A small maker of police equipment needs a tracked bomb-disposal and scouting robot with two front flippers and a pan and tilt sensor turret. Bomb squads will send it through doors and up stairs to look at suspect objects while the operator stays away. The first units go to squads for daily use, so they must be repairable with hand tools, and later changes must not scrap costly tooling. It is a premium product: dependability comes before price, but waste is not paid for.

It works in rain, snow and mud and is hosed down afterwards. The flippers must be able to raise the robot's tail with the payload aboard, and must survive a fall onto their tips. A stop button, or loss of the radio link, must halt every motion and hold the robot on a stair. The battery is exchanged in the field by hand.

The maker has machining, sheet-metal, welding and assembly shops. Its regional suppliers cast, forge, mould, print, cut gears, heat-treat, coat and build electronics.

| Need | Target or limit |
|---|---|
| Volume | 40 a year |
| Doorway | 850 mm clear |
| Length, any working posture | 1,350 mm at most |
| Mass without payload | 175 kg at most |
| Speed on the flat | at least 1.2 m/s |
| Stairs | 170 mm risers, 280 mm goings |
| Ground clearance on the main tracks | at least 35 mm |
| Turret payload | 8 kg, on a MIL-STD-1913 rail |
| Turret view | all round, 15° down to 50° up |
| Look-out camera ahead of the nose, set by hand | takes a 200 N side knock |
| Lifting points | 250 kg each |
| Working time | 4 h a charge |

# The design

**What the stairs and the tail ask for**

I start with 165 kg, payload included, which weighs 1,619 N. A stair of 170 on 280 slopes at 31.3°, so the tracks must push 1,619 × 0.52 = 840 N. On a drive wheel of 111.4 mm pitch radius that is 47 N·m a side. Turning on the spot with friction of 0.7 takes about 42 N·m a side. I therefore want some 54 N·m continuous at each wheel, and 130 for a moment.

The flippers have the harder task. With the heavy battery at the rear, I estimate the mass centre 265 mm behind the front axis. To raise the tail, the flippers swing back and press their tips down. That takes 1,619 × 0.265 = 429 N·m, and I design for 440.

**Everything wants the front axis**

The drive wheels and the flippers share the front axis. This lets each flipper's track run off its neighbouring drive wheel, through three 16 mm pins. The hull is 336 mm wide inside. A 750 W gearmotor with brake is 265 long, so two in line would need 530. They lie across the hull one behind the other, 188 and 291 mm behind the axis.

Gears over those distances would need idler wheels, so I use lube-free 08B-1 roller chains, 27:13. At peak the chain pulls 130 / 0.0547 = 2.4 kN, against 17.8 kN to break. Motor, 12:1 gearbox and chain give 2.39 × 12 × 27/13 × 0.9 = 54 N·m at 120 rpm, or 1.4 m/s.

Separate drives for the two flippers would climb uneven ground better. But the rear motor's bracket already ends 13 mm short of the bulkhead, and another 115 mm gearbox would lengthen the hull. I accept one 35 mm shaft that turns both flippers. It passes through the hollow drive shafts on four needle bearings.

**A flipper that lifts, and gives way**

A 400 W motor drives the shaft through a 200:1 gearbox and a 48:20 spur pair: 1.27 × 200 × 2.4 × 0.8 = 488 N·m. The gearbox bears 230 N·m, and 370 briefly, which is 888 at the shaft. Landing on the tips at twice the robot's weight would put 3,238 × 0.348 = 1,127 N·m there, more than it bears.

So the large gear carries a sintered lining on each face and slips with them: 2 × 0.35 × 19.7 kN × 39.9 mm = 550 N·m. O-rings keep the gear's grease off the linings. With all 550 N·m on one flipper, the 25 mm core between the shaft's two clutch keyseats sees 179 MPa of shear, against some 430 at yield for quenched and tempered 42CrMo4.

Only the outer arm takes side load into the hub. A 100 N push at the tip bends its 12 × 50 mm main spoke, 296 mm away, to 25 MPa. A skid turn may push with some 250 N, so about 62 MPa, against a fatigue strength of some 95 in 6061.

**Hull and tracks**

At 40 a year I weld the tub from laser-cut aluminium, with 15 mm side plates and a 5 mm floor, and bore both sides in line afterwards. A cast tub would need a large pattern and would freeze the layout. The faceted upper shell is different. Folded sheet would need many welded seams round its hood and pan seat, so I sand-cast it in A356 with 6 mm walls, 9 at front and rear, and mill the faces that seal.

The main tracks are 120 mm wide, natural rubber pressed round a bought aramid ply. Their middle lugs both drive and guide. Wheels and idlers are turned in halves, and the bogies are split too, so a track slides off sideways once the flipper, the skirt and the outer halves are off. A cam pushes each idler back to tension its track. There is no recoil spring, so a stone caught in the track has only the rubber's give. Whether the idler's axle bears that must be worked out before release; if not, the slide needs a spring.

Gears are hobbed, and the flippers' pair is hardened. Sliders and guides are polyethylene, and the small sensor housings are printed in PA12. None of these needs a mould.

**Seeing and carrying**

The turret turns in a crossed-roller bearing on the shell. I estimate the worst tilt moment from 8 kg held 250 mm from the axis and an 8 kg head 100 mm out of balance: 20 + 8 = 28 N·m. A spur drive would be more efficient but would need a brake. I choose a single-start worm with a lead angle of 4.6°, which locks itself at rest. If it creeps when shaken on rough ground, which is to be tested, its motor needs a brake too. With 45 teeth and a 10:1 motor it gives 0.32 × 10 × 45 × 0.28 = 40 N·m. At 60 N·m peak its thrust is 60 / 0.045 = 1.3 kN, taken by angular contact bearings. On the 31.3° stair the pan axis sees about half the tilt moment, 15 N·m against 30 rated. A beam under the hood carries the payload rail into both end walls.

The look-out camera stands on a 16 × 2 steel tube. A 200 N knock at the head's front, 305 mm from the tube's socket, gives 61,000 / 275 = 222 MPa of bending, or 227 with the twist, against 355 at yield. Toothed plates under a star knob hold its angle.

**Power, cables and water**

A 48 V, 60 Ah pack slides in from the rear on plastic rails and meets a blind-mate plug. The gate has four captive hand screws. The servo drives, except the tilt axis's, lie on the aluminium deck, which is to cool them; their heat in the closed shell isn't worked out yet. The stop button and the radio watchdog act on the contactor and on every drive's safe-torque-off inputs, which also set the brakes. Each 4 N·m track brake becomes 4 × 12 × 27/13 = 100 N·m at the wheel. Together they hold 1,790 N against the stair's 840.

Power, Ethernet and CAN reach the turret through a slip ring, then cross the tilt axis in a loop. Leads inside the shell end in plugs with enough slack to lift it for a hand. A membrane vent keeps cooling air from sucking water past the seals.

**Putting it together**

The tub is welded and bored. Then come the axle units, the flipper shaft through its clutch, the three gearmotors and the chains. Running gear and tracks follow, then the flippers as complete units, each held by a key and one end screw. Deck, shell, turret and battery close the job. To tension a chain, three screws are eased through the skirt, the pack is drawn out and one nut is turned at the bulkhead. Tracks and shell stay on.

**Against the brief**

- Volume: no piece needs costly tooling beyond the shell's pattern and core box and the track moulds. Not costed.
- Doorway: met. It is 761 mm wide over the flippers' screw heads, and at most 791 with the turret turned sideways, as the rangefinder then stands out past the track.
- Length: met. It is 1,156 over outstretched flippers, and about 1,210 with the camera stalk at its farthest.
- Mass: I budgeted 142 kg, but my sum of the pieces is about 157. That is under 175, to be confirmed on the scales.
- Speed: met, 1.4 m/s at rated motor speed.
- Stairs: the torque suffices, as the 130 N·m peak covers the 47 a side and the tracks' drag, but balance is to be tested. I expect a limit near 180 mm risers; on steep house stairs of 197 it is likely to rear. The computer must therefore stop the climb, by its inertial sensor, at a set pitch, and then let the robot only back down; this function isn't in the model yet. I will set that pitch between the required stair's 31.3° and the one at which it rears in roped climbs on steeper stairs with the payload aboard. Steeper stairs stay closed to it.
- Ground clearance: met. The main tracks reach 121 mm below the front axis, and the sills and keels 80, which leaves 41. The skirts end 302 mm from the middle and the tracks 307, so the tracks run under them. The flippers' tracks clear the ground by only 3 mm, and the outer arms above them by 14, but these tracks turn with the drive wheels and climb what they meet.
- Payload: to be tested with real loads. My estimated moments stay below the ratings.
- View: met, a full turn and −20° to +60°, though the two antennas cross the view behind, and the look-out camera the low view ahead. The rangefinder's tip passes the antennas by only about 4 mm, so a swaying whip may touch it. That stays open until a shorter finder tube parts them. The worm set has about 0.2° of play.
- Camera knock: the tube holds, as worked above. The printed head and its thumb screw are to be tested.
- Lifting points: met for an upright pull. At 2,450 N an eye's foot levers on its outer edge and pulls each M6 screw with 2,450 × 19 / 7.5 / 2 = 3.1 kN, against a proof load of 16.7. The pull of a slanting sling has still to be calculated.
- Working time: to be tested. The pack's 2,880 Wh allows 720 W on average.
- Raising the tail: not shown yet. The motor gives 488 N·m against 440, but that rests on my estimate of the mass centre, which must be weighed. The clutch's slip torque must be measured too, as below a friction of 0.28 it slips too soon. The fall onto the tips, the stop chain and the hosing are to be tested.
- Battery exchange: by hand, but with its box the pack weighs 26 kg and is better lifted by two. The grip behind serves only one of them, so the pack has one on each side too, behind windows in its box. Drawn out by 280 mm, it shows both side grips clear of the tracks, while its last 73 mm are still between the rails.
- Repair with hand tools: met for tracks, chains, motors and most electrics, which are held by screws, plugs and chain links. It is missed for pressed-in bearings and for glued-in lamps and sensors, which must be supplied in complete spare units.

To the buyer: the climb limit is to be a setting in the computer, and its pitch waits for the roped climbs. No robot should go to a squad before it is set, because people could be hurt without it.

design.py (build123d, millimetres) builds the pieces and their assembly, and ends with product, the parts list, where each made piece names the folder of its shop programs. Its other words: bodies: what moves as one, the first standing still; joins: how the copies of a body hold; joints: a tree, each at 0 in the pose drawn; couples: gears, screws, belts and cables; cables: drawn only; order: each copy with the way it comes from, and how far; show: about six seconds of the product at work; yearly: how many are made in a year; spec: the ratings, loads, sizes and flows of such a product; drives: what moves each axis; tools: tool points with their payload. Part 1 of 6:

FILE: design.py
"""Tracked EOD robot with two front flippers and a pan and tilt sensor turret.

Hull frame: origin in the middle of the front axis, x to the robot's left, y to its rear, z up.
Turret frame: the same directions, origin where the pan and tilt axes cross.
"""
import math
from collections import namedtuple
from contextlib import contextmanager

from build123d import *


Turned = namedtuple("Turned", "outside inside", defaults=[()])  # steps of (diameter, length[, chamfer]) from z = 0
Bearing = namedtuple("Bearing", "bore outside width")
Key = namedtuple("Key", "width height seat length")  # DIN 6885; seat: its depth in the shaft
Gear = namedtuple("Gear", "module teeth width")
Loop = namedtuple("Loop", "pitch count big_teeth small_teeth big_r small_r")
Unit = namedtuple("Unit", "width length height")
Spline6 = namedtuple("Spline6", "root outside width")  # ISO 14, six splines
Gearbox = namedtuple("Gearbox", "square length pilot pcd thread")  # planetary, with four tapped holes in its face

# Workshop standards
EDGE = 0.5  # lead-in on every bore, spigot and shaft end
SLIP = 0.05  # comes off a shaft that slides in
SEAT = 0.01  # k5 under a bearing's inner ring
GRIP = 0.02  # N7 round a ball bearing's outer ring
FORCE_FIT, PLASTIC_FIT = 0.03, 0.1  # N6 round a drawn cup or a pin; a press fit in plastic
DOWEL_SLOT = 1  # of two dowels far apart, the second stands in a slot this much longer than wide, which points at the first
NIP = 0.2  # a clamped bearing ring stands this far proud of its seat
O_RING, O_GROOVE = 1.5, (2.3, 2.1)  # cord; the groove takes this off the diameter, and is this wide: 23% squeeze
FOAM, GASKET = 2.5, 1.6  # foam gaskets, free and between their spacer washers: 36% squeeze
PITCH = {3: 0.5, 4: 0.7, 5: 0.8, 6: 1, 8: 1.25, 10: 1.5, 12: 1.75}
TAP_DRILL = {3: 2.5, 4: 3.3, 5: 4.2, 6: 5, 8: 6.8, 10: 8.5, 12: 10.2}
CLEAR = {3: 3.4, 4: 4.5, 5: 5.5, 6: 6.6, 8: 9, 10: 11}
TAPPING, TAPPING_PILOT = 4.2, 3.3
LEFT, RIGHT = 1, -1
SIDES = {"left": LEFT, "right": RIGHT}

# Hull
HULL_X, SIDE_T, SKIN, HULL_R, TAIL_Y = 183, 15, 5, 67, 730  # the tail stays inside the track's round
INNER_X, RIM_X, DECK_Z = HULL_X - SIDE_T, HULL_X - SIDE_T / 2, HULL_R + SKIN
NOSE_SCREW_ANGLES = (110, 155, 205, 250)
FRONT_SCREWS_Y, SHELL_SCREWS_Y, REAR_SCREWS_Y = (10, 54), (80, 177, 262, 383, 468), (585, 705)
RIM_THREAD_L, FIRST_THREAD_L = 13, 11  # the first screw stands over the axle's bore, and is shorter
GATE_T, GATE_SCREW_Z, GATE_WINDOW, GATE_RING_D, SHELL_WASHER_D = 8, 30, (330, 128), 11, 11
GATE_FERRULE, GATE_KNOB, GATE_THREAD_L = 8, (15, 10), 15  # captive screws
SILL_SIZE, SILL_FRONT_Y = (34, 8), -18  # under both ends of the floor
# Four eyes for lifting, towing and tying down, 250 kg each, stand round the centre of mass and clear of the tracks
EYE_X, EYE_T, EYE_D, EYE_R, EYE_RISE, EYE_FOOT = 160, 8, 16, 16, 22, (101, 10)  # foot: length, thickness
BULKHEAD_Y, BULKHEAD_T = 350, 8

# Tracks: round lugs along the middle drive and guide them
LUG_PITCH, LUG_D, LUG_SINK, POCKET_W = 25, 12, 4, 14
CARCASS_IN, CARCASS_OUT = 2, 4  # rubber each side of the cords
CORD_T, CORD_COVER, CORD_PIN = 1.2, 4, 2  # the cord ply, the rubber over its edges, and the mould's pins that hold it
RIM_BORE = 204  # the lug pockets break through it, so that snow and mud are pressed out
WHEEL_TEETH, IDLER_TEETH, TIP_TEETH = 28, 25, 9
WHEEL_PITCH_R, IDLER_PITCH_R, TIP_PITCH_R = (n * LUG_PITCH / math.tau for n in (WHEEL_TEETH, IDLER_TEETH, TIP_TEETH))
WHEEL_D, IDLER_D, TIP_D = (round(2 * (r - CARCASS_IN), 1) for r in (WHEEL_PITCH_R, IDLER_PITCH_R, TIP_PITCH_R))
MAIN_LOOP = Loop(LUG_PITCH, 79, WHEEL_TEETH, IDLER_TEETH, WHEEL_PITCH_R, IDLER_PITCH_R)
FLIPPER_LOOP = Loop(LUG_PITCH, 47, WHEEL_TEETH, TIP_TEETH, WHEEL_PITCH_R, TIP_PITCH_R)
TRACK_X, TRACK_W, MAIN_LUG_W, MAIN_CLEATS, MAIN_CLEAT = 247, 120, 48, 34, (12, 6)
FLIPPER_X, FLIPPER_W, FLIPPER_LUG_W, FLIPPER_CLEATS, FLIPPER_CLEAT, CLEAT_GAP = 347.5, 65, 23, 24, (12, 3), 17
LUG_LEAD, FLIPPER_POCKET_L = 2, FLIPPER_LUG_W + 1  # the flipper's lugs have chamfered ends, and run between flanges on both wheels
FLIPPER_DROP = 28

# Lube-free roller chains ISO 606 08B-1, 27 : 13; 2.4 kN at peak torque against 17.8 kN to break
CHAIN_PITCH, ROLLER_D, CHAIN_INSIDE, CHAIN_W, CHAIN_H, TOOTH_W = 12.7, 8.51, 7.75, 17, 11.8, 7.2
BIG_SPROCKET, SMALL_SPROCKET, TOOTH_RELIEF = 27, 13, 1.5
CHAINS = {s: Loop(CHAIN_PITCH, links, BIG_SPROCKET, SMALL_SPROCKET, *(CHAIN_PITCH / 2 / math.sin(math.pi / n) for n in (BIG_SPROCKET, SMALL_SPROCKET)))
          for s, links in ((LEFT, 50), (RIGHT, 66))}
TEETH_X = 149.5

# Front axle
B6011, B61910, NEEDLE = Bearing(55, 90, 18), Bearing(50, 72, 12), Bearing(35, 42, 20)
AXLE_BORE, HOUSING_X, HOUSING_FLANGE_T, HOUSING_PCD = 100, 163, 10, 117
AXLE_BEARINGS_X, AXLE_SEAL, SHAFT_SEAL = (169, 201), Bearing(65, 80, 8), Bearing(35, 42, 4)
AXLE_HOUSING = Turned([(AXLE_BORE - SLIP, 12), (AXLE_BORE - O_GROOVE[0], O_GROOVE[1]), (AXLE_BORE - SLIP, 5.9), (133, HOUSING_FLANGE_T), (102, 35)], [(90 - GRIP, 2.9), (93.5, 3.1), (90 - GRIP, 50), (80, 9)])
AXLE_SPACER = Turned([(64, AXLE_BEARINGS_X[1] - AXLE_BEARINGS_X[0] - B6011.width)], [(55.2, 14)])
DRIVE_SHAFT_X, WEB_T, WHEEL_BORE, WHEEL_PCD = 123, 8, 60, 86
DRIVE_SHAFT = Turned([(55, 13, 1.5), (52, 4), (55 + SEAT, 79), (65, 10), (104, 10), (WHEEL_BORE - SLIP, 15.5), (56 - 2 * SLIP, 41.8)], [(42 - FORCE_FIT, 22), (37, 125.5), (42 - FORCE_FIT, 25.8)])
NEEDLES_X, END_SHIM = (125, 270.5), Bearing(56, 72, 1.5)  # the shim is picked from 0.5 to 2.5 to suit the welded tub's width
WHEEL_KEY, WHEEL_KEY_X, OPPOSITE = Key(16, 7, 4.7, 28), 140.5, (0, 180)  # two keys of the low form, DIN 6885-3, for the hollow shaft
WHEEL_SPROCKET_X, LOCKNUT_H = 136, 11
WHEEL_SPROCKET = Turned([(76, TEETH_X - WHEEL_SPROCKET_X), (115, TOOTH_W, TOOTH_RELIEF), (76, 10.3), (65, 2)], [(55 + SLIP, 33)])
WHEEL_HALF = Turned([(WHEEL_D, TRACK_W / 2)], [(WHEEL_BORE, WEB_T), (RIM_BORE, 52)])
PIN_D, PIN_L, PIN_R, PIN_X = 16, 90, 72, 243
WINDOW_ANGLES, WHEEL_WINDOW_D, WHEEL_POCKET_L = (40, 80, 160, 200, 280, 320), 32, MAIN_LUG_W / 2 + 1

# Track gearmotors
DRIVE_GEARBOX, MOTOR_FRAME, SOCKET_RISE = Gearbox(80, 90, 70, 90, 6), 80, 7
DRIVE_FACE_X, DRIVE_MOTOR_L, DRIVE_OUTPUT = 130, 265, (22, 37)
MOUNT_T, BRACKET_SIZE, BRACKET_GAP, BRACKET_SCREW, BRACKET_SLOT = 12, (92, 117), 85, (28, 50.5), 19  # each motor slides 8, for 2% of chain wear
NUT_BAR, NUT_BLOCK_L = (76, 18, 8), 36
DRAW_X, DRAW_POST, DRAW_STUD_L = 154, (10, 24), {LEFT: 145, RIGHT: 45}  # a stud in the bracket's post draws it toward the bulkhead
JAM_NUT_H, DRAW_NUT_H, DRAW_WASHER = 3, (5.2, 7), Bearing(6.4, 12, 1.6)
MOTOR_KEY, MOTOR_KEY_Z, MOTOR_SPROCKET_X = Key(6, 6, 3.5, 32), 4.5, 134
MOTOR_SPROCKET = Turned([(38, TEETH_X - MOTOR_SPROCKET_X), (58, TOOTH_W, TOOTH_RELIEF), (38, 10.3)], [(DRIVE_OUTPUT[0] + SLIP, 33)])
MOTOR_SET_SCREW_Z = 28

# Flipper drive, 2.4 : 1 behind a slip clutch
FLIPPER_GEAR, FLIPPER_PINION = Gear(2.5, 48, 25), Gear(2.5, 20, 28)
FLIPPER_MOTOR_Y = FLIPPER_GEAR.module * (FLIPPER_GEAR.teeth + FLIPPER_PINION.teeth) / 2
FLIPPER_GEARBOX = Gearbox(115, 118, 80, 100, 10)  # bears 230 N m, and 370 for a moment; it gives 190 to lift the tail, and 237 when the clutch slips
FLIPPER_FACE_X, FLIPPER_MOTOR_L, FLIPPER_OUTPUT, PINION_HUB_L, PINION_GAP = -64, 204, (28, 58), 15, 14
PINION_SPLINE, SPLINE_PLAY, MOTOR_PLATE_SLOT = Spline6(23, 28, 6), 0.1, 3  # the slots set the backlash
PINION_SUPPORT, SUPPORT_SCREWS = Turned([(44, 1.5), (52, 43.5)], [(0, 23), (NEEDLE.outside - FORCE_FIT, 22)]), [(-5, -14), (-5, 14)]
MOTOR_PLATE_Y, MOTOR_PLATE_SCREWS_Y, CLUTCH_ROOM_R = (20, 142), (32, 58, 84), 38
MOTOR_PLATE_RELIEF = (49, 5)  # its rear corners stand clear of the screws in the deck
SHAFT_D, SHAFT_HALF, HUB_KEY, HUB_KEY_X = 35, 371, Key(10, 8, 5, 63), 302
SHAFT_TIP_D, SHAFT_TIP_ANGLE = 32, 15  # lead-in for needles and seal lips
# The clutch slips at 550 N m: 2 faces x 0.35 x 19.7 kN x 39.9 mm. Its linings lie sunk in the gear behind two O-rings, which keep the teeth's MoS2 grease off them.
CLUTCH_X, CLUTCH_BORE, CLUTCH_FLANGE_T, LINING, PRESSURE_T, DISC_SPRING_H, DISC_SPRINGS, CLUTCH_FLATS = -121, 100, 8, Bearing(57, 99, 3), 6, 4.75, 3, 42
CLUTCH_D, CLUTCH_GROOVE, CLUTCH_LAND = CLUTCH_BORE - 0.4, (CLUTCH_BORE - O_GROOVE[0], O_GROOVE[1]), 1.5  # land: from a lining to its O-ring's groove
GEAR_WEB, GEAR_RECESSES, GEAR_BORE, CLUTCH_JOURNAL, CLUTCH_SET_SCREW = 8, (9, 8), 56, 52, (40, 61)  # set screw: angle, height
CLUTCH_HUB = Turned([(CLUTCH_D, CLUTCH_FLANGE_T - O_GROOVE[1] - CLUTCH_LAND), CLUTCH_GROOVE, (CLUTCH_D, CLUTCH_LAND), (CLUTCH_JOURNAL - SLIP, LINING.width + GEAR_WEB),
                     (50, 17), (47.5, 3), (50, 17), (47.5, 10)], [(SHAFT_D + SLIP, 66)])
PRESSURE_PLATE = Turned([(CLUTCH_D, CLUTCH_LAND), CLUTCH_GROOVE, (CLUTCH_D, PRESSURE_T - O_GROOVE[1] - CLUTCH_LAND)], [(40, PRESSURE_T)])
CLUTCH_KEY_X, CLUTCH_KEY_RUN, CLUTCH_FLATS_Z = CLUTCH_X + 2, 70, CLUTCH_FLANGE_T + LINING.width + GEAR_WEB  # the pressure plate can follow 3 of wear
FLIPPER_GEAR_BLANK = Turned([(125, FLIPPER_GEAR.width, 0)], [(CLUTCH_BORE, GEAR_RECESSES[0]), (GEAR_BORE, GEAR_WEB), (CLUTCH_BORE, GEAR_RECESSES[1])])
GEAR_BUSH = Turned([(GEAR_BORE + 2 * FORCE_FIT, GEAR_WEB)], [(CLUTCH_JOURNAL + 2 * FORCE_FIT, GEAR_WEB)])  # its bore closes to size as it is pressed in; the gear slips on it, at 23 MPa
FLIPPER_PINION_BLANK = Turned([(40, PINION_HUB_L), (55, FLIPPER_PINION.width, 0), (34, 2), (NEEDLE.bore, NEEDLE.width)], [(PINION_SPLINE.root + SPLINE_PLAY, 65)])
ENCODER_X, ENCODER_RING, ENCODER_SCREWS_Y = 66, Bearing(SHAFT_D + SLIP, 56, 10), (28, 41)
ENCODER_HUB = (47, 8)

# Flippers
ARM_T, OUTER_ARM_T, OUTER_ARM_X, INNER_ARM_X, ARM_DISC_R, ARM_ROOT, ARM_TIP_R, INNER_ARM_START = 8, 12, 365, 322, 107, (80, 66), 31, 120
ARM_GAP = OUTER_ARM_X - INNER_ARM_X - ARM_T
SLIDER_HOLES, SLIDER_X, SLIDER_BACK, SLIDER_PLAY = [(136, 43), (245, 31)], (100, 274), [(274, 14), (185, 29), (114, 30)], 0.5
ARM_SPACERS, TENSION_BLOCK_X, TENSION_BLOCK_SPAN, SPACER_D = [(x, s * y) for x, y in SLIDER_HOLES for s in (1, -1)], 286, 42, 16
ARM_SCREWS = ARM_SPACERS + [(TENSION_BLOCK_X, s * TENSION_BLOCK_SPAN / 2) for s in (1, -1)]
ARM_WINDOW, SPOKES, SPOKE_W, MAIN_SPOKE_W, SPOKE_RING = ((185, 26), (262, 11)), 6, 20, 50, (52, 86)  # the main spoke lies along the arm
HUB_X, HUB_PILOT, HUB_PCD, HUB_DOWEL, TIP_SLOT = 299, 48, 70, (8, 20), (-2, 6)
FLIPPER_HUB = Turned([(50 + SEAT, 14.9), (47, 2.1), (50 + SEAT, 24), (56, 15), (90, 10), (HUB_PILOT - SLIP, 6)], [(SHAFT_D + SLIP, 72)])
DRUM_X, DRUM_BEARINGS_X, DRUM_WINDOW = 308.5, (316, 328), (68, 38)
# A ring shuts the drum's pockets outward. It lies on the teeth, and its ears are screwed to the web over spacers
DRUM_RING, DRUM_RING_PCD, DRUM_RING_EAR, RING_SPACER = Bearing(198, WHEEL_D, 3), 184, 16, Bearing(4.3, 8, 13)
FLIPPER_DRUM = Turned([(232, 5), (WHEEL_D, 46)], [(66, 7.5), (72 - GRIP, 24), (75, 2.6), (72 - GRIP, 3.9), (RIM_BORE, RING_SPACER.width)])
# Side loads pass through the drum's sealed ball bearings and this sleeve into the wheel, which turns with it
THRUST_SLEEVE, SLEEVE_FLOAT = Turned([(72, 45.9), (80, 6), (66.04, 4)], [(57, 55.9)]), 0.1
RING_D, RING_T, RING_PCD, RING_SCREWS = (192, 214), 3, 203, 12
HUB_CAP = (47, 3)
B6001, TIP_W, SHIM_D, SHIM_T = Bearing(12, 28, 8), FLIPPER_POCKET_L, 16, (ARM_GAP - FLIPPER_POCKET_L) / 2
TIP_FLANGE, TIP_FLANGE_PCD, TIP_SPAN = Bearing(25, 66.5, 2.5), 42, TIP_W - 2 * B6001.width
YOKE_REACH, YOKE_WEB, YOKE_H, YOKE_LEG, YOKE_PLAY, YOKE_DIMPLE, TIP_JACK_L = 49, 9, 24, 2, 0.2, 2, 35
TIP_WHEEL = Turned([(TIP_D, TIP_W)], [(28 - PLASTIC_FIT, B6001.width), (23, TIP_SPAN), (28 - PLASTIC_FIT, B6001.width)])
TIP_AXLE = Turned([(12 + SEAT, SHIM_T + B6001.width), (16, TIP_SPAN), (12 + SEAT, SHIM_T + B6001.width)], [(6, 10), (5, 15), (6, 10)])
ARM_SPACER = Turned([(SPACER_D, ARM_GAP)], [(6, 10), (5, 15), (6, 10)])

# Idlers and their tensioners
B6205, IDLER_BEARINGS_X, IDLER_HUB_X, IDLER_PCD, IDLER_WINDOW = Bearing(25, 52, 15), (214, 265), 208, 76, (62, 28)
IDLER_HUB = Turned([(88, 31), (62 - SLIP, 41)], [(46, 6), (52 - GRIP, 66)])
IDLER_CAP = Turned([(88, 44)], [(62, 25.2), (44, 10.8), (0, 4), (56, 4)])
IDLER_SPACER = Turned([(32, 36)], [(25.2, 36)])
IDLER_AXLE, AXLE_FLANGE_PCD = Turned([(25 - SLIP, 12), (68, 8), (31, 7), (25 + SEAT, 65.5)], [(0, 69.5), (6.8, 5), (8, 18)]), 50
END_WASHER = (32, 4)
SLIDE_T, SLIDE_Y, SLIDE_H, SLIDE_SLOT = 16, (-100, 72), 84, 14
IDLER_GAP = 4  # between the turning rim and the slide
IDLER_HALF_W = TRACK_X - HULL_X - SLIDE_T - IDLER_GAP
IDLER_HALF = Turned([(176, WHEEL_POCKET_L), (IDLER_D, IDLER_HALF_W - WHEEL_POCKET_L)], [(62, WEB_T), (164, 22), (185, IDLER_HALF_W - WEB_T - 22)])
SLIDE_SCREW_ANGLES = (30, 150, 210, 330)  # the key reaches all four through the idler's windows
CAM_R, CAM_RISE, CAM_HEX, CAM_ACCESS_D = 22, 22, (17, 8), 25  # a socket turns the cam through the skirt

# Track frames
BOGIE_D, BOGIE_GAP, BOGIE_COUNT, BOGIE_FRONT_Y = 100, 12, 4, 160  # grit and ice fall through the gaps
BOGIES_Y = [BOGIE_FRONT_Y + k * (BOGIE_D + BOGIE_GAP) for k in range(BOGIE_COUNT)]
BOGIE_GAPS_Y = [y + (BOGIE_D + BOGIE_GAP) / 2 for y in BOGIES_Y[:-1]]
BOGIE_X, SKIRT_X, SKIRT_T, STUD_L = 198.5, 296, 6, 15
BOGIE_Z = (BOGIE_D - WHEEL_D) / 2 - 0.3  # they press into the rubber
KEEL_END, KEEL_H, KEEL_PLAY = 22, SKIN + SILL_SIZE[1], 0.3  # the side plates reach through the floor to carry the bogies, as low as the sills
KEEL_Y = (BOGIES_Y[0] - KEEL_END, BOGIES_Y[-1] + KEEL_END)
POSTS = [(128, 42), (508, 46)]
BOGIE = Turned([(30, 8.5), (BOGIE_D, 15), (40, 25)], [(16, 48.5)])  # two on each axle, so that the track slides off sideways
BOGIE_AXLE = Turned([(12, 12.3, 1.2), (9.4, 2.7), (25, 15), (15.8, 98)], [(0, 107), (6.8, 5), (8, 16)])
AXLE_FLATS = (22, STUD_L, STUD_L + 12)  # spanner size, from, to
SKIRT_Y, SKIRT_Z, SKIRT_WHEEL_GAP, SKIRT_SLOT = (100, 570), (-88, 74), 8, (64, 22, -12)
KEY_ACCESS_D = 14  # a long key reaches the motors' screws through skirt and guides
GUIDE_T, GUIDE_Y, GUIDE_FOOT_Z, GUIDE_SCREWS = 19, (175, 485), 20, [(200, 32), (355, 32), (460, 32)]
LIMITER_HOLE, LIMITER_L, GUIDE_ACCESS_D = 8.5, GUIDE_T + 0.2, KEY_ACCESS_D + 2  # steel sleeves take the screws' preload

# Battery
BOX_HALF, BOX_Z, BOX_Y, BOX_T, BOX_BEND_R = 149, (-60, 58.5), (376, TAIL_Y + GASKET), 2, 3
BOX_PLAY, WELD_ROOM, STOP_PAD = 1, 8, (30, 20)
BATTERY_STOPS = [(x, z) for x in (-125, 125) for z in (-38, 38)]  # rubber; the gate presses the pack 2 into them
BOX_SCREWS_Y = (60, 300)
PACK_GRIP, GRIP_MARGIN = (130, 60), 3  # one behind to draw the pack, and one on each side for two to lift it; the box's windows are this much wider all round
RAIL_X, RAIL_Y, RAIL_SIZE, RAIL_SCREWS_Y = 127.5, (383, 729), (40, 20), (430, 556, 682)
RAIL_RAMP, RAIL_FLARE = (30, 1), (30, 8)  # length and height at the tip; length and opening
PACK_KEY_AT, PACK_KEY, PACK_KEY_SCREW, PACK_GROOVE = (-60, 705), (16, 44, 15), 12, (40, 9)  # the pack goes in one way only
RAIL_HOLE_X = RAIL_X + 10
PLUG_X, PLUG_SIZE, PLUG_SCREW_X, PLUG_GAP = 70, (56, 30), 35, 1.5

# Upper shell: facets as (a point on it, azimuth of its normal from +x, elevation), mirrored about the middle
SHELL_Z, SHELL_Y, ROOF_Z, SHELL_WALL, PANEL_WALL, SHELL_STOCK, FOOT_STOCK = DECK_Z + GASKET, (0, 490), 164, 6, 9, 2, 2
SHELL_FACETS = [((148, 0, DECK_Z), 0, 3), ((145, 0, 150), 0, 55), ((126, 0, DECK_Z), -23, 29), ((0, 0, 138), -90, 78), ((0, 0, ROOF_Z), 0, 90)]
HOOD_FACETS = [((0, 16, 140), -90, 6), ((56, 0, 145), 0, 22), ((0, 22, 192), 90, 81), ((0, 215, 0), 90, 0)]
FLANGE_Y, FLANGE_T, FLANGE_SEAT_X, CAMERA_SPOT_D = 62, 8, 153, 36  # the flange's top is milled from its seat outward
LIGHTS_X, LIGHT_Z, PORT_THREAD, HOOD_CAMERA = (-76, -38, 38, 76), 109, 24, (21, 166)
LIGHT_HEAD_L, LENS = 12, (30, 3)
LIGHT_HOUSING = Turned([(PORT_THREAD, 9, 1), (21.6, 3), (34, LIGHT_HEAD_L)], [(12, 15), (26, 6), (30.2, 3)])
LIGHT_BOARD_D, BOARD_T = 25, 1.6
PANEL_Z, STOP_X, KEY_SWITCH_X, REAR_CAMERA_X, SWITCH_THREAD = 106, -80, -36, 35, 22
GUARD_SIZE, GUARD_Z, GUARD_SCREWS_X = (286, 14, 20), 141, (-115, 0, 115)
CHARGE_X, COAX_X, COAX_Z = -119, 9, 82
# The antennas' leads part at two SMA bulkheads, 1/4-36 UNS: length inside, collar, length outside; plug: nut, ferrule, how far it screws on
SMA_THREAD, SMA_BULKHEAD, SMA_PLUG = (6.35, 25.4 / 36), (18, 2, 8), (8, 12, 5)
# Stalk and microphone plug into the shell's right wall, above the deck and away from the chains: M8 connectors, IEC 61076-2-104
SIDE_PORT_X, SIDE_PORTS, SIDE_SPOT_D, SIDE_THREAD = -144.5, [(104, 101), (174, 114)], 16, 11  # ports: y and z
SIDE_SOCKET, SIDE_SOCKET_L, SIDE_PLUG = [(14, 3), (8, 7)], 13, (11, 18, 16)  # collar and spigot; length behind the collar; diameter, height and reach of the plug's leg
HATCH_AT, HATCH_OPENING, HATCH_SIZE, HATCH_T, HATCH_SCREW = (95, 104), (56, 40), (80, 54), 3, (34, 18)  # over the fuses
# The sealed hull and its battery bay breathe through a membrane vent in the hatch, under the guard: M12x1.5, IEC 60423
VENT_THREAD, VENT_THREAD_L, VENT_HOLE, VENT_HEAD_H, VENT_NUT_H, VENT_BORE, VENT_PORT = (12, 1.5), 10, 12.5, 8, 5, 7, 2.5

# Electrics in the shell: flanged units as (size, place)
UNIT_FOOT_T, UNIT_EAR = 3, 10
SERVO_DRIVE, SERVO_DRIVES_X, SERVO_DRIVE_Y = Unit(66, 110, 28), (-74, 0, 74), 150
SMALL_DRIVE, PAN_DRIVE_AT = Unit(44, 76, 20), (-100, 298)
BUS, BUS_AT = Unit(20, 256, 30), (0, 240)
CONTACTOR, CONTACTOR_AT = Unit(40, 70, 44), (110, 300)
FUSE, FUSE_AT = Unit(50, 56, 32), (96, 422)
RADIO, RADIO_AT = Unit(54, 130, 18), (-20, 440)
CHOPPER, CHOPPER_AT = Unit(40, 170, 22), (25, 35)
COMPUTER, COMPUTER_AT = Unit(84, 100, 26), (56, 152)
TRAY_SIZE, TRAY_Y, TRAY_T, TRAY_MOUNTS, BOBBIN = (256, 112), 152, 3, [(x, y) for x in (-119, 119) for y in (112, 192)], (15, 32)
TRAY_Z = DECK_Z + BOBBIN[1]
BOARD_SIZE, BOARD_AT, BOARD_HOLES, BOARD_RISE = (110, 96), (-50, 152), [(x, y) for x in (-51, 51) for y in (-44, 44)], 7
PLUGS = {"stop": (-39, 38), "torque off": (-49, -31), "supply": (-24, 38), "turret": (-4, 38), "radio": (14, 38), "coil": (32, 38), "computer": (48, 0),
         **{f"light {k}": (x, -41) for k, x in enumerate((-30, -10, 10, 30), 1)}}  # on the power board
DECK_OPENINGS = [((86, 77.5), (48, 30)), ((PLUG_X, BOX_Y[0] - 9), (48, 14)), *(((x, 217.5), (26, 20)) for x in SERVO_DRIVES_X[:2])]  # middle, size
OPENING_R, EDGING_T, EDGING_LIPS, EDGINGS = 6, 1.5, (1, 2), ("Front edging", "Rear edging", "Motor edging", "Motor edging")  # rubber lines them; lips: under, over the deck
ANTENNA_X, ANTENNA_Y, ANTENNA_L, ANTENNA_SPLAY = 139, 709, {LEFT: 480, RIGHT: 670}, 3
ANTENNA_FOOT, ANTENNA_PCD, ANTENNA_BASE_D, CLIPS_Y, CLIP_SIZE = (40, 4), 31, 20, (560, 660), (34, 10, 7)  # the leads leave above the deck

# Pan axis
PAN_Y, PAN_SEAT_Z, PAN_PILOT, PAN_FLANGE_D, PAN_PCD, PAN_BOSS_T = 320, ROOF_Z - 1, 130, 180, 160, 14
CROSSED_ROLLER, PAN_BEARING_Z, PAN_RING = Bearing(80, 120, 16), 152, (112, 4)
PAN_HOUSING_Z = 144
PAN_HOUSING = Turned([(PAN_PILOT - SLIP, 12), (PAN_PILOT - O_GROOVE[0], O_GROOVE[1]), (PAN_PILOT - SLIP, 4.9), (PAN_FLANGE_D, 5 - NIP)], [(104, 8), (120 - GRIP, CROSSED_ROLLER.width - NIP)])
SPINDLE_Z, SPINDLE_TOP_Z, PAN_GEAR_PCD, DRUM_PCD = PAN_BEARING_Z + NIP, 187, 63, 123
PAN_SPINDLE = Turned([(80 + SEAT, CROSSED_ROLLER.width - NIP), (90, 2), (108, 9), (135 - SLIP, 8)], [(46, 34.8)])
PEDESTAL_Z, PEDESTAL_TOP_Z = 177, 221
PEDESTAL_DRUM = Turned([(143, PEDESTAL_TOP_Z - PEDESTAL_Z)], [(135, 10), (111, 26), (0, 8)])
PAN_GEAR, PAN_PINION, PAN_GEAR_Z = Gear(1.25, 72, 12), Gear(1.25, 24, 14), 128
PAN_CENTRES = PAN_GEAR.module * (PAN_GEAR.teeth + PAN_PINION.teeth) / 2
PAN_ENCODER, ENCODER_SPIGOT_L = Bearing(74, 86, 4), 2
PAN_GEAR_BLANK = Turned([(PAN_ENCODER.bore - SLIP, ENCODER_SPIGOT_L), (92.5, PAN_GEAR.width, 0), (86, 10), (46 - SLIP, 3)], [(12.2, 27)])
PAN_PINION_BLANK = Turned([(26, 7.5), (32.5, PAN_PINION.width, 0)], [(14.05, 21.5)])
PAN_PLATE_Z, PAN_PLATE_T, PAN_POST_PCD, PAN_PINION_Z = 116, 5, 114, 121.5
PAN_POST = Turned([(10, PAN_HOUSING_Z - PAN_PLATE_Z - PAN_PLATE_T)], [(CLEAR[4], 23)])
PAN_OUTPUT, PAN_KEY = (14, 27), Key(5, 5, 3, 20)
PAN_PLATE, PAN_DOWEL = (130, 96), (5, 35)  # two dowels centre the plate on the pan axis
SLIP_RING, SLIP_RING_PCD = Bearing(12, 22, 33), 35
PAN_READER_AT, READER_SCREW = (0, -40), 8
ANGLE_HEAD, ANGLE_PILOT, ANGLE_PCD, ANGLE_MOTOR = 40, 22, 40, (38, 112)  # angle gearmotors

# Column and tilt axis
TILT_Z, COLUMN_X, COLUMN_R = 327, (16, 60), 28
COLUMN_SCREWS = [(x, y) for x in (24, 46) for y in (-19, 19)]
COLUMN_WAY, GLAND_Z = (35, 20, 42), 248  # cable way: x, diameter, depth
COLUMN_DOWELS, CHEEK_DOWELS_Y, SMALL_DOWEL = [(35, -19), (35, 19)], (-30, 30), (4, 12)
B6004, B7000, B7902 = Bearing(20, 42, 12), Bearing(10, 26, 8), Bearing(15, 28, 7)  # the worm's thrust of 1.3 kN goes into angular contact bearings
TILT_AXLE_X, TILT_SHIM_T, COLUMN_BORE, TILT_COLLAR, COLLAR_ROOM_D = -11, 1, 22, (26, 4), 30
TILT_AXLE = Turned([(20 + SEAT, 27.2), (COLUMN_BORE + FORCE_FIT, 40.8), TILT_COLLAR, (20 + SEAT, 17), (18 - SLIP, 28.5)], [(0, 99.5), (5, 4), (6, 14)])
TILT_KEY, TILT_KEY_Z, COLUMN_KEY, COLUMN_KEY_Z = Key(6, 6, 3.5, 25), 91, Key(6, 6, 3.5, 36), 29.5
WORM_WHEEL, WORM_D, WORM_X = Gear(2, 45, 18), 25, 88
WORM_Z, WORM_LEAD = (WORM_WHEEL.module * WORM_WHEEL.teeth + WORM_D) / 2, math.pi * WORM_WHEEL.module
LEAD_ANGLE = math.degrees(math.atan(WORM_WHEEL.module / WORM_D))  # under 5 degrees: it locks itself
WORM_WHEEL_BLANK, THROAT_D = Turned([(96, WORM_WHEEL.width, 0), (36, 10)], [(18, 28)]), 94
WHEEL_SHIM = Bearing(18, 25, 1)  # the worm wheel is clamped against it, as the axle's shoulder is no wider than the wheel's lead-in
WORM_SPAN, WORM_THREAD_L, WORM_SET_SCREW_Y, WORM_GROOVE = 32, 26, 27, (1.35, 20, 20)  # groove: root width, root diameter, flank angle
WORM = Turned([(10 + SEAT, 8), (14, 8), (19, 11), (29, WORM_THREAD_L, 0), (19, 19), (15 + SEAT, 7)], [(0, 59), (8, 20)])
TILT_OUTPUT = (8 - SLIP, 22)
BLOCK_T, BLOCK_W, BLOCK_H, BLOCK_SCREW_X, BRIDGE_T = 12, 50, 44, 20.5, 4
CHEEK_T, CHEEK_R, CHEEK_TOP, CHEEK_OPENING, CHEEK_SCREWS_Y, TILT_ENCODER_SCREW = 14, 29, 40, 36, (-21, 21), 25

# Turret, in its own frame
TURRET_X, TURRET_Y, FLOOR_Z, FLOOR_T, TURRET_TOP_Z, HOOD_T, HOOD_BEND_R, END_T = (-103, 115), (-105, 108), 29, 8, 101, 2, 8, 8
FLOOR_TOP_Z = FLOOR_Z + FLOOR_T
CHEEK_LAND = 70  # where a cheek bears on the floor; it ends short of the worm blocks' screws
CHEEK_SEAT, CHEEK_SINK = (CHEEK_T + 1, CHEEK_LAND + 14, 6), 0.5  # milled to size from the floor's upper face, so that the plate's thickness stays out of the worm's centres
END_SCREWS_X, HOOD_SCREWS_Z, WHEEL_SLOT = (-75, -10, 52), (58, 80), (22, 80)
COVER_X, COVER_WALL, COVER_DRAIN = (75, TURRET_X[1] + HOOD_T), 2.5, (28, 3)  # drain: y, diameter
COVER_OUTLINE = [(-62, FLOOR_Z), (-62, -68), (32, -73), (TURRET_Y[1], -32), (TURRET_Y[1], FLOOR_Z)]
COVER_SCREWS = [(83, -55), (109, -55), (109, 92)]
TURRET_GLAND = (88, 86)  # x and z in the rear wall
OPTICS_X, NOSE_SIZE, NOSE_Z, NOSE_FRONT_Y, NOSE_WALL = -70, (70, 90), 56, -282, 3
NOSE_SCREWS = [(OPTICS_X + x, z) for x in (-26, 26) for z in (46, 91)]
CAMERA_Z, CAMERA_SIZE, CAMERA_SCREW_X, SHADE, WINDOW = 76, (38, 38, 100), 12, (50, 24), (44, 3)
FINDER_Z, FINDER_D, FINDER_WALL, FINDER_L, FINDER_SOCKET_L = 39, 22, 2, 124, 30
RANGEFINDER = Turned([(17.8, 40), (26, 24)], [(0, 62), (18, 2)])
POINTER_Z, POINTER_SIZE, POINTER_RING, POINTER_WAY = 123, (16, 44), (24, 30), (OPTICS_X + 20, -210)
POINTER_HOLE, LAMP_HOLE = 5, 9  # each has a bush round its cable
STRUT_D, STRUT_Z, CHIN_SIZE, CHIN_RIB = 10, -10, (30, 26), (12, 66)  # the rib under the rangefinder's tube: thickness, reach
LAMP_AT, BRACKET_Y, BRACKET_T, BRACKET_X, LAMP_SCREW_X, BRACKET_SCREWS_X = (-25, -35), -40, 12, (-85, 0), 15, (-66, -16)
LAMP_BODY = Turned([(48, 12), *[(40, 4), (48, 5)] * 5, (48, 13), (52, 30)], [(10, 72), (42, 25), (46.2, 3)])
LAMP_GLASS, LAMP_MODULE = (46, 3), (41.8, 25)
ILLUMINATOR_AT, ILLUMINATOR_SIZE, ILLUMINATOR_THREAD = (OPTICS_X, LAMP_AT[1]), (24, 100), 16
STRUT_L = BRACKET_Y - BRACKET_T - NOSE_FRONT_Y - CHIN_SIZE[1]
SIGHT_AT, SIGHT_SIZE, SIGHT_MOUNT, SIGHT_MOUNT_Y, SIGHT_SCREWS_Y = (-80, -106), (80, 124, 72), (28, 40, 20), -84, (-90, -72)
RAIL_AT, RAIL_L, RAIL_H, RAIL_SLOT, RAIL_SLOTS, RAIL_SCREWS = (0, 6), 186, 10, (5.25, 3, 10), 18, (-75, -25, 25, 75)
BEAM_SIZE, BEAM_SCREW_X = (52, 8), 18  # under the rail, from wall to wall
SIGHT_GROMMET_AT, SIGHT_POD = (-56, 50), (16, 26)  # the pod under the sight's rear edge carries its socket
SIGHT_SOCKET, SIGHT_PLUG = (12, 18), Turned([(15, 14), (13, 28), (8, 16, 1.5)], [(12, 9), (0, 49)])  # M12, IEC 61076-2-101
TILT_DRIVE_AT, HUB_UNIT, HUB_UNIT_AT = (36, -52), Unit(46, 70, 22), (-76, 0)
FLOOR_GROMMETS = [(-25, -18), (-25, 10), (-42, -14)]  # lamp, encoder, illuminator

# Stalk and microphone. A side push of 320 N at the head bends the tube; sleeve and foot bear 450 N and more.
STALK_Y, STALK_Z, STALK_ANGLE = sum(FRONT_SCREWS_Y) / 2, 97, 34
STALK_TAIL, SLEEVE_FLAT, SLEEVE_FLAT_L, SLEEVE_EXIT_Z, STALK_SOCKET_L = 15, 14, 55, 50, 40
TUBE_D, TUBE_WALL, TUBE_BEND_R, TUBE_LEGS, TUBE_BEND = 16, 2, 48, (182, 40), STALK_ANGLE
STALK_SLEEVE = Turned([(24, 168)], [(0, 42), (10, 86), (TUBE_D + 0.1, STALK_SOCKET_L)])
FOOT_SIZE, FOOT_T, EAR_T, EAR_R = (16, 58), 6, 10, 15
ROSETTE, ROSETTE_PIN = Bearing(8.4, 2 * EAR_R, 2.5), (5, 4, 10)  # toothed plates, 7.5 degrees a tooth; pin: diameter, length, radius
STALK_X = EAR_T + 2 * ROSETTE.width + SLEEVE_FLAT / 2 - HULL_X
KNOB_SCREW, KNOB_SIZE = (8, 30), (32, 7)  # low, so that the shell lifts past it
HEAD_D, HEAD_L, HEAD_RISE, HEAD_SOCKET, HEAD_WINDOW = 44, 112, 18, (TUBE_D + 10, 30), (36, 3)
THUMB_SCREW, THUMB_KNOB = (4, 10), (22, 14)  # clamps the head, from the inner side
MICROPHONE_SIZE, MICROPHONE_AT, MICROPHONE_FOOT, MICROPHONE_SCREWS_Y, NECK_D = (28, 150), (42, 181), (20, 52, 13), (16, 32), 18
MICROPHONE_X, MICROPHONE_Y, NECK_RISE, NECK_LEAN, MICROPHONE_BACK_Y = -164, 128, 38, 48, 57
SLEEVE_EXIT_D, BUSH_FLANGE = 9, 1.5


# ---------------------------------------------------------------- geometry that several pieces share

UP, DOWN, FORWARD, BACK, LEFTWARD, RIGHTWARD = (0, 0, 1), (0, 0, -1), (0, -1, 0), (0, 1, 0), (1, 0, 0), (-1, 0, 0)
STANDING, HANGING = (Align.CENTER, Align.CENTER, Align.MIN), (Align.CENTER, Align.CENTER, Align.MAX)
FLIP = Rot(180, 0, 0)


def polar(r, degrees):
    return r * math.cos(math.radians(degrees)), r * math.sin(math.radians(degrees))


def circle_of(diameter, count, start=0):
    return [polar(diameter / 2, start + 360 * k / count) for k in range(count)]


def level(points, z):
    return [Pos(x, y, z) for x, y in points]


def facing(way, points):
    return [Plane(point, z_dir=way).location for point in points]


def middle(pair):
    return (pair[0] + pair[1]) / 2


def span(pair):
    return pair[1] - pair[0]


def length_of(shape):
    return sum(step[1] for step in shape.outside)


def flank(steps, outward):
    """One side of a turned piece as (r, z), with a lead-in on every edge but those of its grooves."""
    points, z = [], 0
    for k, (d, length, *own) in enumerate(steps):
        ends = []
        for n, at, way in ((k - 1, z, 1), (k + 1, z + length, -1)):
            if 0 <= n < len(steps):
                drop = outward * (d - steps[n][0]) / 2
                groove = 0 < n < len(steps) - 1 and all(outward * (steps[m][0] - steps[n][0]) > 0 for m in (n - 1, n + 1)) and steps[n][0] > 0
                drilled = outward < 0 and d <= 14.5
                size = 0 if groove or drilled or drop <= 0 else own[0] if own else EDGE
                size = drop if size and drop < size + 0.3 else size
            else:
                size = own[0] if own else EDGE
            ends.append([(d / 2 - outward * size, at), (d / 2, at + way * size)] if size and d else [(d / 2, at)])
        points += ends[0] + ends[1][::-1]
        z += length
    points = [(round(r, 4), round(z, 4)) for r, z in points]
    return [p for p, before in zip(points, [None] + points) if p != before]


def half_section(shape):
    with BuildSketch(Plane.XZ) as section:
        outside, inside = flank(shape.outside, 1), flank(shape.inside or [(0, length_of(shape))], -1)
        Polygon(*outside, *inside[::-1], align=None)
    return section.sketch


def holes(places, d, depth):
    with Locations(*places):
        Cylinder(d / 2, depth, align=HANGING, mode=Mode.SUBTRACT)


def tapped(places, m, depth):
    """Blind: the drill goes three pitches past the thread."""
    holes(places, m, depth)
    holes(places, TAP_DRILL[m], depth + 3 * PITCH[m])


def countersunk(places, m, depth):
    """For ISO 10642."""
    holes(places, CLEAR[m], depth)
    with Locations(*places):
        Cone(CLEAR[m] / 2, 1.12 * m, 1.12 * m - CLEAR[m] / 2, align=HANGING, mode=Mode.SUBTRACT)


def seat(places, d, depth):
    """A bore with its lead-in."""
    holes(places, d, depth)
    with Locations(*places):
        Cone(d / 2, d / 2 + EDGE, EDGE, align=HANGING, mode=Mode.SUBTRACT)


def motor_plate_slots():
    """Through floor or deck."""
    with BuildSketch() as slots:
        with Locations(*MOTOR_PLATE_SCREWS):
            SlotCenterToCenter(MOTOR_PLATE_SLOT, CLEAR[6], rotation=90)
    extrude(slots.sketch, SKIN, mode=Mode.SUBTRACT)


def hole_and_slot(dowels, d, thickness):
    """For a pair of dowels: the hole locates the plate, and the slot clocks it."""
    (x0, y0), (x1, y1) = dowels
    holes([Pos(x0, y0, thickness)], d + FORCE_FIT, thickness)
    with BuildSketch() as slot:
        with Locations((x1, y1)):
            SlotCenterToCenter(DOWEL_SLOT, d + FORCE_FIT, rotation=math.degrees(math.atan2(y1 - y0, x1 - x0)))
    extrude(slot.sketch, thickness, mode=Mode.SUBTRACT)


def keyway_depth(bore, key):
    return round(bore / 2 + key.height - key.seat + 0.3, 1)


def keyway(bore, key, length, angles=(0,)):
    with Locations(*(Rot(0, 0, a) for a in angles)):
        Box(keyway_depth(bore, key), key.width, length, align=(Align.MIN, Align.CENTER, Align.MIN), mode=Mode.SUBTRACT)


def keyseat(d, key, z, run=0, angles=(0,)):
    for a in angles:
        with BuildSketch(Plane.YZ.rotated((0, 0, a)).offset(d / 2 - key.seat)) as slot:
            with Locations((0, z + (key.length + run) / 2)):
                SlotOverall(key.length + run, key.width, rotation=90)
        extrude(slot.sketch, key.height, mode=Mode.SUBTRACT)


def spline_section(spline, play=0):
    """A shaft's section, or with play a hub's; a spline lies on +x."""
    with BuildSketch() as section:
        with PolarLocations(spline.outside / 2, 6):
            Rectangle(spline.root, spline.width + play)
        Circle(spline.outside / 2 + 2 * play, mode=Mode.INTERSECT)
        Circle((spline.root + play) / 2)
    return section.sketch


def lug_pockets(pitch_r, count, z, length):
    with BuildSketch(Plane.XY.offset(z)) as pockets:
        with PolarLocations(pitch_r - LUG_SINK + POCKET_W / 2, count):
            SlotCenterToCenter(POCKET_W, POCKET_W)
    extrude(pockets.sketch, length, mode=Mode.SUBTRACT)


def taper(big_r, small_r, big_x, small_x):
    """Two circles on the x axis and their common tangents."""
    lean = math.degrees(math.asin((big_r - small_r) / (small_x - big_x)))
    (ax, ay), (bx, by) = polar(big_r, 90 - lean), polar(small_r, 90 - lean)
    with BuildSketch() as outline:
        with BuildLine():
            ThreePointArc((big_x + ax, ay), (big_x - big_r, 0), (big_x + ax, -ay))
            Line((big_x + ax, -ay), (small_x + bx, -by))
            ThreePointArc((small_x + bx, -by), (small_x + small_r, 0), (small_x + bx, by))
            Line((small_x + bx, by), (big_x + ax, ay))
        make_face()
    return outline.sketch


def backlash(gear):
    return round(0.06 * gear.module, 2)


def tooth_gaps(gear, reach=1.2):
    """The gaps of a 20 degree involute gear that has a tooth on +x, to so many modules past the pitch circle."""
    r = gear.module * gear.teeth / 2
    base, root, tip = r * math.cos(math.radians(20)), r - 1.25 * gear.module, r + reach * gear.module
    roll = lambda at: math.tan(math.acos(base / at)) - math.acos(base / at)
    half = lambda at: math.degrees((math.pi * gear.module + 2 * backlash(gear)) / (4 * r) - roll(r) + roll(at))
    start = max(base, root)
    radii = [start + (tip - start) * f for f in (0, 0.12, 0.35, 0.65, 1)]
    with BuildSketch() as gap:
        with BuildLine():
            for way in (1, -1):
                Spline([polar(at, way * half(at)) for at in radii])
                if root < base:
                    Line(polar(root, way * half(base)), polar(base, way * half(base)))
            Line(polar(root, half(start)), polar(root, -half(start)))
            Line(polar(tip, half(tip)), polar(tip, -half(tip)))
        make_face()
    with BuildSketch() as gaps:
        with PolarLocations(0, gear.teeth, 180 / gear.teeth):
            add(gap.sketch)
    return gaps.sketch


def roller_gaps(pitch_r, count):
    """The gaps of a sprocket that has a roller on +x, between the two limit forms of ISO 606."""
    seat_r, seating = ROLLER_D / 2 + 0.1, 125 - 90 / count
    opening = 90 - seating / 2
    x, y = polar(seat_r, 90 + opening)
    dx, dy = polar(ROLLER_D * 0.8, opening)
    with BuildSketch() as gap:
        with BuildLine():
            ThreePointArc((x, y), (-seat_r, 0), (x, -y))
            Polyline((x, -y), (x + dx, -y - dy), (x + dx, y + dy), (x, y))
        make_face()
    with BuildSketch() as gaps:
        with PolarLocations(pitch_r, count):
            add(gap.sketch)
    return gaps.sketch


def runs(loop, centres):
    """Half of a track or chain in pitches (on the big wheel, straight, on the small wheel), and the straight's lean."""
    lean = math.degrees(math.asin((loop.big_r - loop.small_r) / centres))
    return (90 + lean) / 360 * loop.big_teeth, centres * math.cos(math.radians(lean)) / loop.pitch, (90 - lean) / 360 * loop.small_teeth, lean


def centres_of(loop):
    """The centre distance at which the loop is taut."""
    centres = loop.count * loop.pitch / 3
    for _ in range(20):
        centres += (loop.count / 2 - sum(runs(loop, centres)[:3])) * loop.pitch
    return round(centres, 2)


def along(loop, n):
    """The place n pitches along the loop, from the big wheel's far side over the top; its x points outward."""
    centres = centres_of(loop)
    big, straight, _, lean = runs(loop, centres)
    n = (n + loop.count / 2) % loop.count - loop.count / 2
    way, n = math.copysign(1, n), abs(n)
    if n <= big:
        turn = 180 - 360 * n / loop.big_teeth
        x, y = polar(loop.big_r, turn)
    elif n <= big + straight:
        turn = 90 - lean
        x, y = (a + b for a, b in zip(polar(loop.big_r, turn), polar((n - big) * loop.pitch, -lean)))
    else:
        turn = 360 * (loop.count / 2 - n) / loop.small_teeth
        x, y = polar(loop.small_r, turn)
        x += centres
    return Pos(x, way * y) * Rot(0, 0, way * turn)


def phases(loop, turn):
    """For a loop whose small wheel lies `turn` degrees from a gap of the big one: its first lug's place, and the small wheel's angle."""
    first = (180 + turn) / 360 * loop.big_teeth % 1
    return first, turn + 360 * ((loop.count / 2 - first) % 1) / loop.small_teeth


def band(loop, inward, outward):
    centres = centres_of(loop)
    outer, inner = (taper(loop.big_r + t, loop.small_r + t, 0, centres) for t in (outward, -inward))
    with BuildSketch() as ring:
        add(outer)
        add(inner, mode=Mode.SUBTRACT)
    return ring.sketch


def cleat_places(loop, count):
    return [along(loop, (k + 0.5) * loop.count / count) for k in range(count)]


def cleat_outline(cleat):
    width, height = cleat
    return [(0, -width / 2 - 1), (CARCASS_OUT + height, -width / 2 + 1), (CARCASS_OUT + height, width / 2 - 1), (0, width / 2 + 1)]


def facet_planes(facets, inset):
    for (x, y, z), azimuth, elevation in facets:
        flat, rise = polar(1, elevation)
        nx, ny = polar(flat, azimuth)
        for s in (1, -1) if abs(nx) > 1e-6 else (1,):
            normal = Vector(s * nx, ny, rise)
            yield Plane(Vector(s * x, y, z) - normal * inset, z_dir=normal)

# Sizes that follow from the tracks and chains
IDLER_SLOPE = -runs(MAIN_LOOP, centres_of(MAIN_LOOP))[3]  # the lower run lies along the hull
IDLER_Y, IDLER_Z = polar(centres_of(MAIN_LOOP), IDLER_SLOPE)
FLIPPER_L, FLIPPER_TURN = centres_of(FLIPPER_LOOP), 180 + FLIPPER_DROP
TIP_Y, TIP_Z = polar(FLIPPER_L, FLIPPER_TURN)
MOTOR_Y = {s: centres_of(chain) for s, chain in CHAINS.items()}

# Hole patterns that two pieces share
HOUSING_SCREWS, WHEEL_SCREWS, HUB_SCREWS = circle_of(HOUSING_PCD, 6), circle_of(WHEEL_PCD, 6, 30), circle_of(HUB_PCD, 6, 30)
IDLER_SCREWS, AXLE_SCREWS, RING_HOLES = circle_of(IDLER_PCD, 6), circle_of(AXLE_FLANGE_PCD, 4, 45), circle_of(RING_PCD, RING_SCREWS, 15)
SLIDE_SCREWS, CAM_AT = [polar(IDLER_WINDOW[0], a) for a in SLIDE_SCREW_ANGLES], (IDLER_Y + SLIDE_Y[0] - CAM_R, IDLER_Z + CAM_RISE)
HUB_DOWELS, DRIVE_PINS, IDLER_WINDOWS = circle_of(HUB_PCD, 2), circle_of(2 * PIN_R, 3), circle_of(2 * IDLER_WINDOW[0], 6, 30)
GEARBOX_SCREWS, FLIPPER_GEARBOX_SCREWS, ANGLE_SCREWS = (circle_of(pcd, 4, 45) for pcd in (DRIVE_GEARBOX.pcd, FLIPPER_GEARBOX.pcd, ANGLE_PCD))
DRUM_RING_SCREWS, TIP_FLANGE_SCREWS, ON_A_TOOTH = circle_of(DRUM_RING_PCD, 6), circle_of(TIP_FLANGE_PCD, 3), Rot(0, 0, 180 / TIP_TEETH)
BRACKET_SCREWS = [(a * BRACKET_SCREW[0], b * BRACKET_SCREW[1]) for a in (-1, 1) for b in (-1, 1)]
MOTOR_SCREWS = {s: [(y - 2 * BRACKET_SCREW[0], BRACKET_SCREW[1]), (y, BRACKET_SCREW[1]), (y, -BRACKET_SCREW[1])] for s, y in zip(MOTOR_Y, BOGIE_GAPS_Y)}  # the lower one lies between two bogies
FRAME_AXLES = [(y, BOGIE_Z) for y in BOGIES_Y] + POSTS
ANTENNA_SCREWS, EYES_Y = circle_of(ANTENNA_PCD, 4, 45), (SHELL_SCREWS_Y[1:3], SHELL_SCREWS_Y[3:])  # each eye is held by two of the shell's screws
PACK_KEY_SCREWS, CLIPS = [(0, s * PACK_KEY_SCREW) for s in (1, -1)], [(0, y) for y in CLIPS_Y]
HATCH_SCREWS = [(a * HATCH_SCREW[0], b * HATCH_SCREW[1]) for a in (-1, 1) for b in (-1, 1)]
PAN_DOWELS, ROSETTE_PINS = circle_of(PAN_POST_PCD, 2), circle_of(2 * ROSETTE_PIN[2], 2, 90)
BEAM_SCREWS = [(RAIL_AT[0] + s * BEAM_SCREW_X, TURRET_TOP_Z - BEAM_SIZE[1] / 2) for s in (1, -1)]
GATE_SCREWS = [(s * RIM_X, z) for s in (1, -1) for z in (-GATE_SCREW_Z, GATE_SCREW_Z)]
SHELL_SCREWS = [(s * RIM_X, y) for s in (1, -1) for y in SHELL_SCREWS_Y]
MOTOR_PLATE_SCREWS = [(FLIPPER_FACE_X - MOUNT_T / 2, y) for y in MOTOR_PLATE_SCREWS_Y]
ENCODER_SCREWS = [(ENCODER_X + ENCODER_RING.width / 2, y) for y in ENCODER_SCREWS_Y]
RAIL_HOLES = [(s * RAIL_HOLE_X, y) for s in (1, -1) for y in RAIL_SCREWS_Y]
PAN_SCREWS, PAN_POSTS, PAN_GEAR_SCREWS = circle_of(PAN_PCD, 8, 22.5), [polar(PAN_POST_PCD / 2, a) for a in (30, 150, 210, 330)], circle_of(PAN_GEAR_PCD, 6)
DRUM_SCREWS, SLIP_RING_SCREWS = circle_of(DRUM_PCD, 4, 45), circle_of(SLIP_RING_PCD, 3, 30)
READER_SCREWS = [(PAN_READER_AT[0] + s * READER_SCREW, PAN_READER_AT[1]) for s in (1, -1)]
CHEEKS_X = (COLUMN_X[0] - TILT_SHIM_T - CHEEK_T / 2, COLUMN_X[1] + TILT_SHIM_T + CHEEK_T / 2)
CHEEK_SCREWS, CHEEK_DOWELS = [(x, y) for x in CHEEKS_X for y in CHEEK_SCREWS_Y], [[(x, y) for y in CHEEK_DOWELS_Y] for x in CHEEKS_X]
BLOCK_SCREWS = [(WORM_X + a * BLOCK_SCREW_X, b * (WORM_SPAN + BLOCK_T / 2)) for a in (-1, 1) for b in (-1, 1)]
ENDS_Y = (TURRET_Y[0] + END_T / 2, TURRET_Y[1] - END_T / 2)
END_SCREWS = [(x, y) for x in END_SCREWS_X for y in ENDS_Y]
LAMP_BRACKET_SCREWS = [(x, BRACKET_Y - BRACKET_T / 2) for x in BRACKET_SCREWS_X]
LAMP_SCREWS, CAMERA_SCREWS = [(s * LAMP_SCREW_X, 0) for s in (1, -1)], [(s * CAMERA_SCREW_X, 0) for s in (1, -1)]
SIGHT_SCREWS, TOP_RAIL_SCREWS = [(SIGHT_AT[0], y) for y in SIGHT_SCREWS_Y], [(RAIL_AT[0], RAIL_AT[1] + y) for y in RAIL_SCREWS]
MICROPHONE_SCREWS = [(MICROPHONE_X, MICROPHONE_Y + y) for y in MICROPHONE_SCREWS_Y]
TILT_ENCODER_SCREWS = circle_of(2 * TILT_ENCODER_SCREW, 2)


def shifted(points, by):
    return [(x + by[0], y + by[1]) for x, y in points]


def ears(unit, at=(0, 0), across=False):
    """The two screws of a flanged unit; across: it lies along x."""
    reach = (unit.length - UNIT_EAR) / 2
    return shifted([(s * reach, 0) if across else (0, s * reach) for s in (1, -1)], at)


DECK_UNITS = [*(("Servo drive", SERVO_DRIVE, (x, SERVO_DRIVE_Y), False) for x in SERVO_DRIVES_X), ("Small drive", SMALL_DRIVE, PAN_DRIVE_AT, False),
              ("Bus bar", BUS, BUS_AT, True), ("Contactor", CONTACTOR, CONTACTOR_AT, False), ("Main fuse", FUSE, FUSE_AT, False), ("Radio", RADIO, RADIO_AT, True),
              ("Brake chopper", CHOPPER, CHOPPER_AT, True)]
TURRET_UNITS = [("Small drive", SMALL_DRIVE, TILT_DRIVE_AT, False), ("Turret hub", HUB_UNIT, HUB_UNIT_AT, False)]
GROMMET_HOLE = 10


# ---------------------------------------------------------------- hull

def make_turned(shape):
    """A piece that is finished on the lathe."""
    with BuildPart() as piece:
        revolve(half_section(shape), Axis.Z)
    return piece.part


def make_side_plate(s):
    """Its x runs along the hull. The two differ in the place of the drive motor, and the right one carries the pinion's support."""
    with BuildPart() as plate:
        with BuildSketch() as outline:
            Circle(HULL_R)
            Rectangle(TAIL_Y, 2 * HULL_R, align=(Align.MIN, Align.CENTER))
            with Locations((middle(KEEL_Y), -HULL_R)):
                Rectangle(span(KEEL_Y), 2 * KEEL_H)
            chamfer(outline.vertices().group_by(Axis.Y)[0], KEEL_H - SKIN)
        extrude(amount=SIDE_T)
        seat([Pos(0, 0, SIDE_T) if s == LEFT else FLIP], AXLE_BORE, SIDE_T)
        holes(level(HOUSING_SCREWS + shifted(SLIDE_SCREWS, (IDLER_Y, IDLER_Z)) + [CAM_AT], SIDE_T), 8, SIDE_T)
        holes(level(MOTOR_SCREWS[s], SIDE_T), CLEAR[8], SIDE_T)
        holes(level(FRAME_AXLES, SIDE_T), 12, SIDE_T)
        holes(level(GUIDE_SCREWS, SIDE_T), 6, SIDE_T)
        first, *others = facing(BACK, [(y, HULL_R, SIDE_T / 2) for y in FRONT_SCREWS_Y + SHELL_SCREWS_Y + REAR_SCREWS_Y])
        tapped([first], 6, FIRST_THREAD_L)
        tapped(others, 6, RIM_THREAD_L)
        tapped(facing(LEFTWARD, [(TAIL_Y, z, SIDE_T / 2) for z in (-GATE_SCREW_Z, GATE_SCREW_Z)]), 6, 18)
        if s == RIGHT:
            holes(level(shifted(SUPPORT_SCREWS, (FLIPPER_MOTOR_Y, 0)), SIDE_T), CLEAR[10], SIDE_T)
        tapped([Rot(0, 0, a) * Pos(HULL_R, 0, SIDE_T / 2) * Rot(0, 90, 0) for a in NOSE_SCREW_ANGLES], 5, 9)
    return plate.part


def make_left_side_plate():
    return make_side_plate(LEFT)


def make_right_side_plate():
    return make_side_plate(RIGHT)


def make_floor():
    with BuildPart() as floor:
        Box(2 * HULL_X, TAIL_Y, SKIN, align=(Align.CENTER, Align.MIN, Align.MIN))
        with Locations(*((s * RIM_X, middle(KEEL_Y)) for s in SIDES.values())):
            Box(SIDE_T, span(KEEL_Y) + 2 * KEEL_PLAY, SKIN, align=STANDING, mode=Mode.SUBTRACT)
        motor_plate_slots()
        holes(level(ENCODER_SCREWS, SKIN), CLEAR[4], SKIN)
        holes(level(RAIL_HOLES, SKIN), 4, SKIN)
    return floor.part


def make_sill():
    """Stiffens an end of the floor; the front one laps under the nose cover's seam."""
    with BuildPart() as sill:
        with BuildSketch():
            RectangleRounded(2 * HULL_X, SILL_SIZE[0], 3)
        extrude(amount=SILL_SIZE[1])
    return sill.part


def make_bulkhead():
    with BuildPart() as wall:
        with BuildSketch() as outline:
            Rectangle(2 * INNER_X, 2 * HULL_R)
            chamfer(outline.vertices().filter_by(lambda v: v.Y < 0), WELD_ROOM)  # clears the floor's welds
            with Locations((-PLUG_X, 0)):
                SlotOverall(140, 70, mode=Mode.SUBTRACT)
        extrude(amount=BULKHEAD_T)
        holes(level([(PLUG_X + s * PLUG_SCREW_X, 0) for s in (1, -1)], BULKHEAD_T), 5, BULKHEAD_T)
        holes(level(BATTERY_STOPS, BULKHEAD_T), 8, BULKHEAD_T)
        holes(level([(s * DRAW_X, 0) for s in SIDES.values()], BULKHEAD_T), CLEAR[6], BULKHEAD_T)
    return wall.part
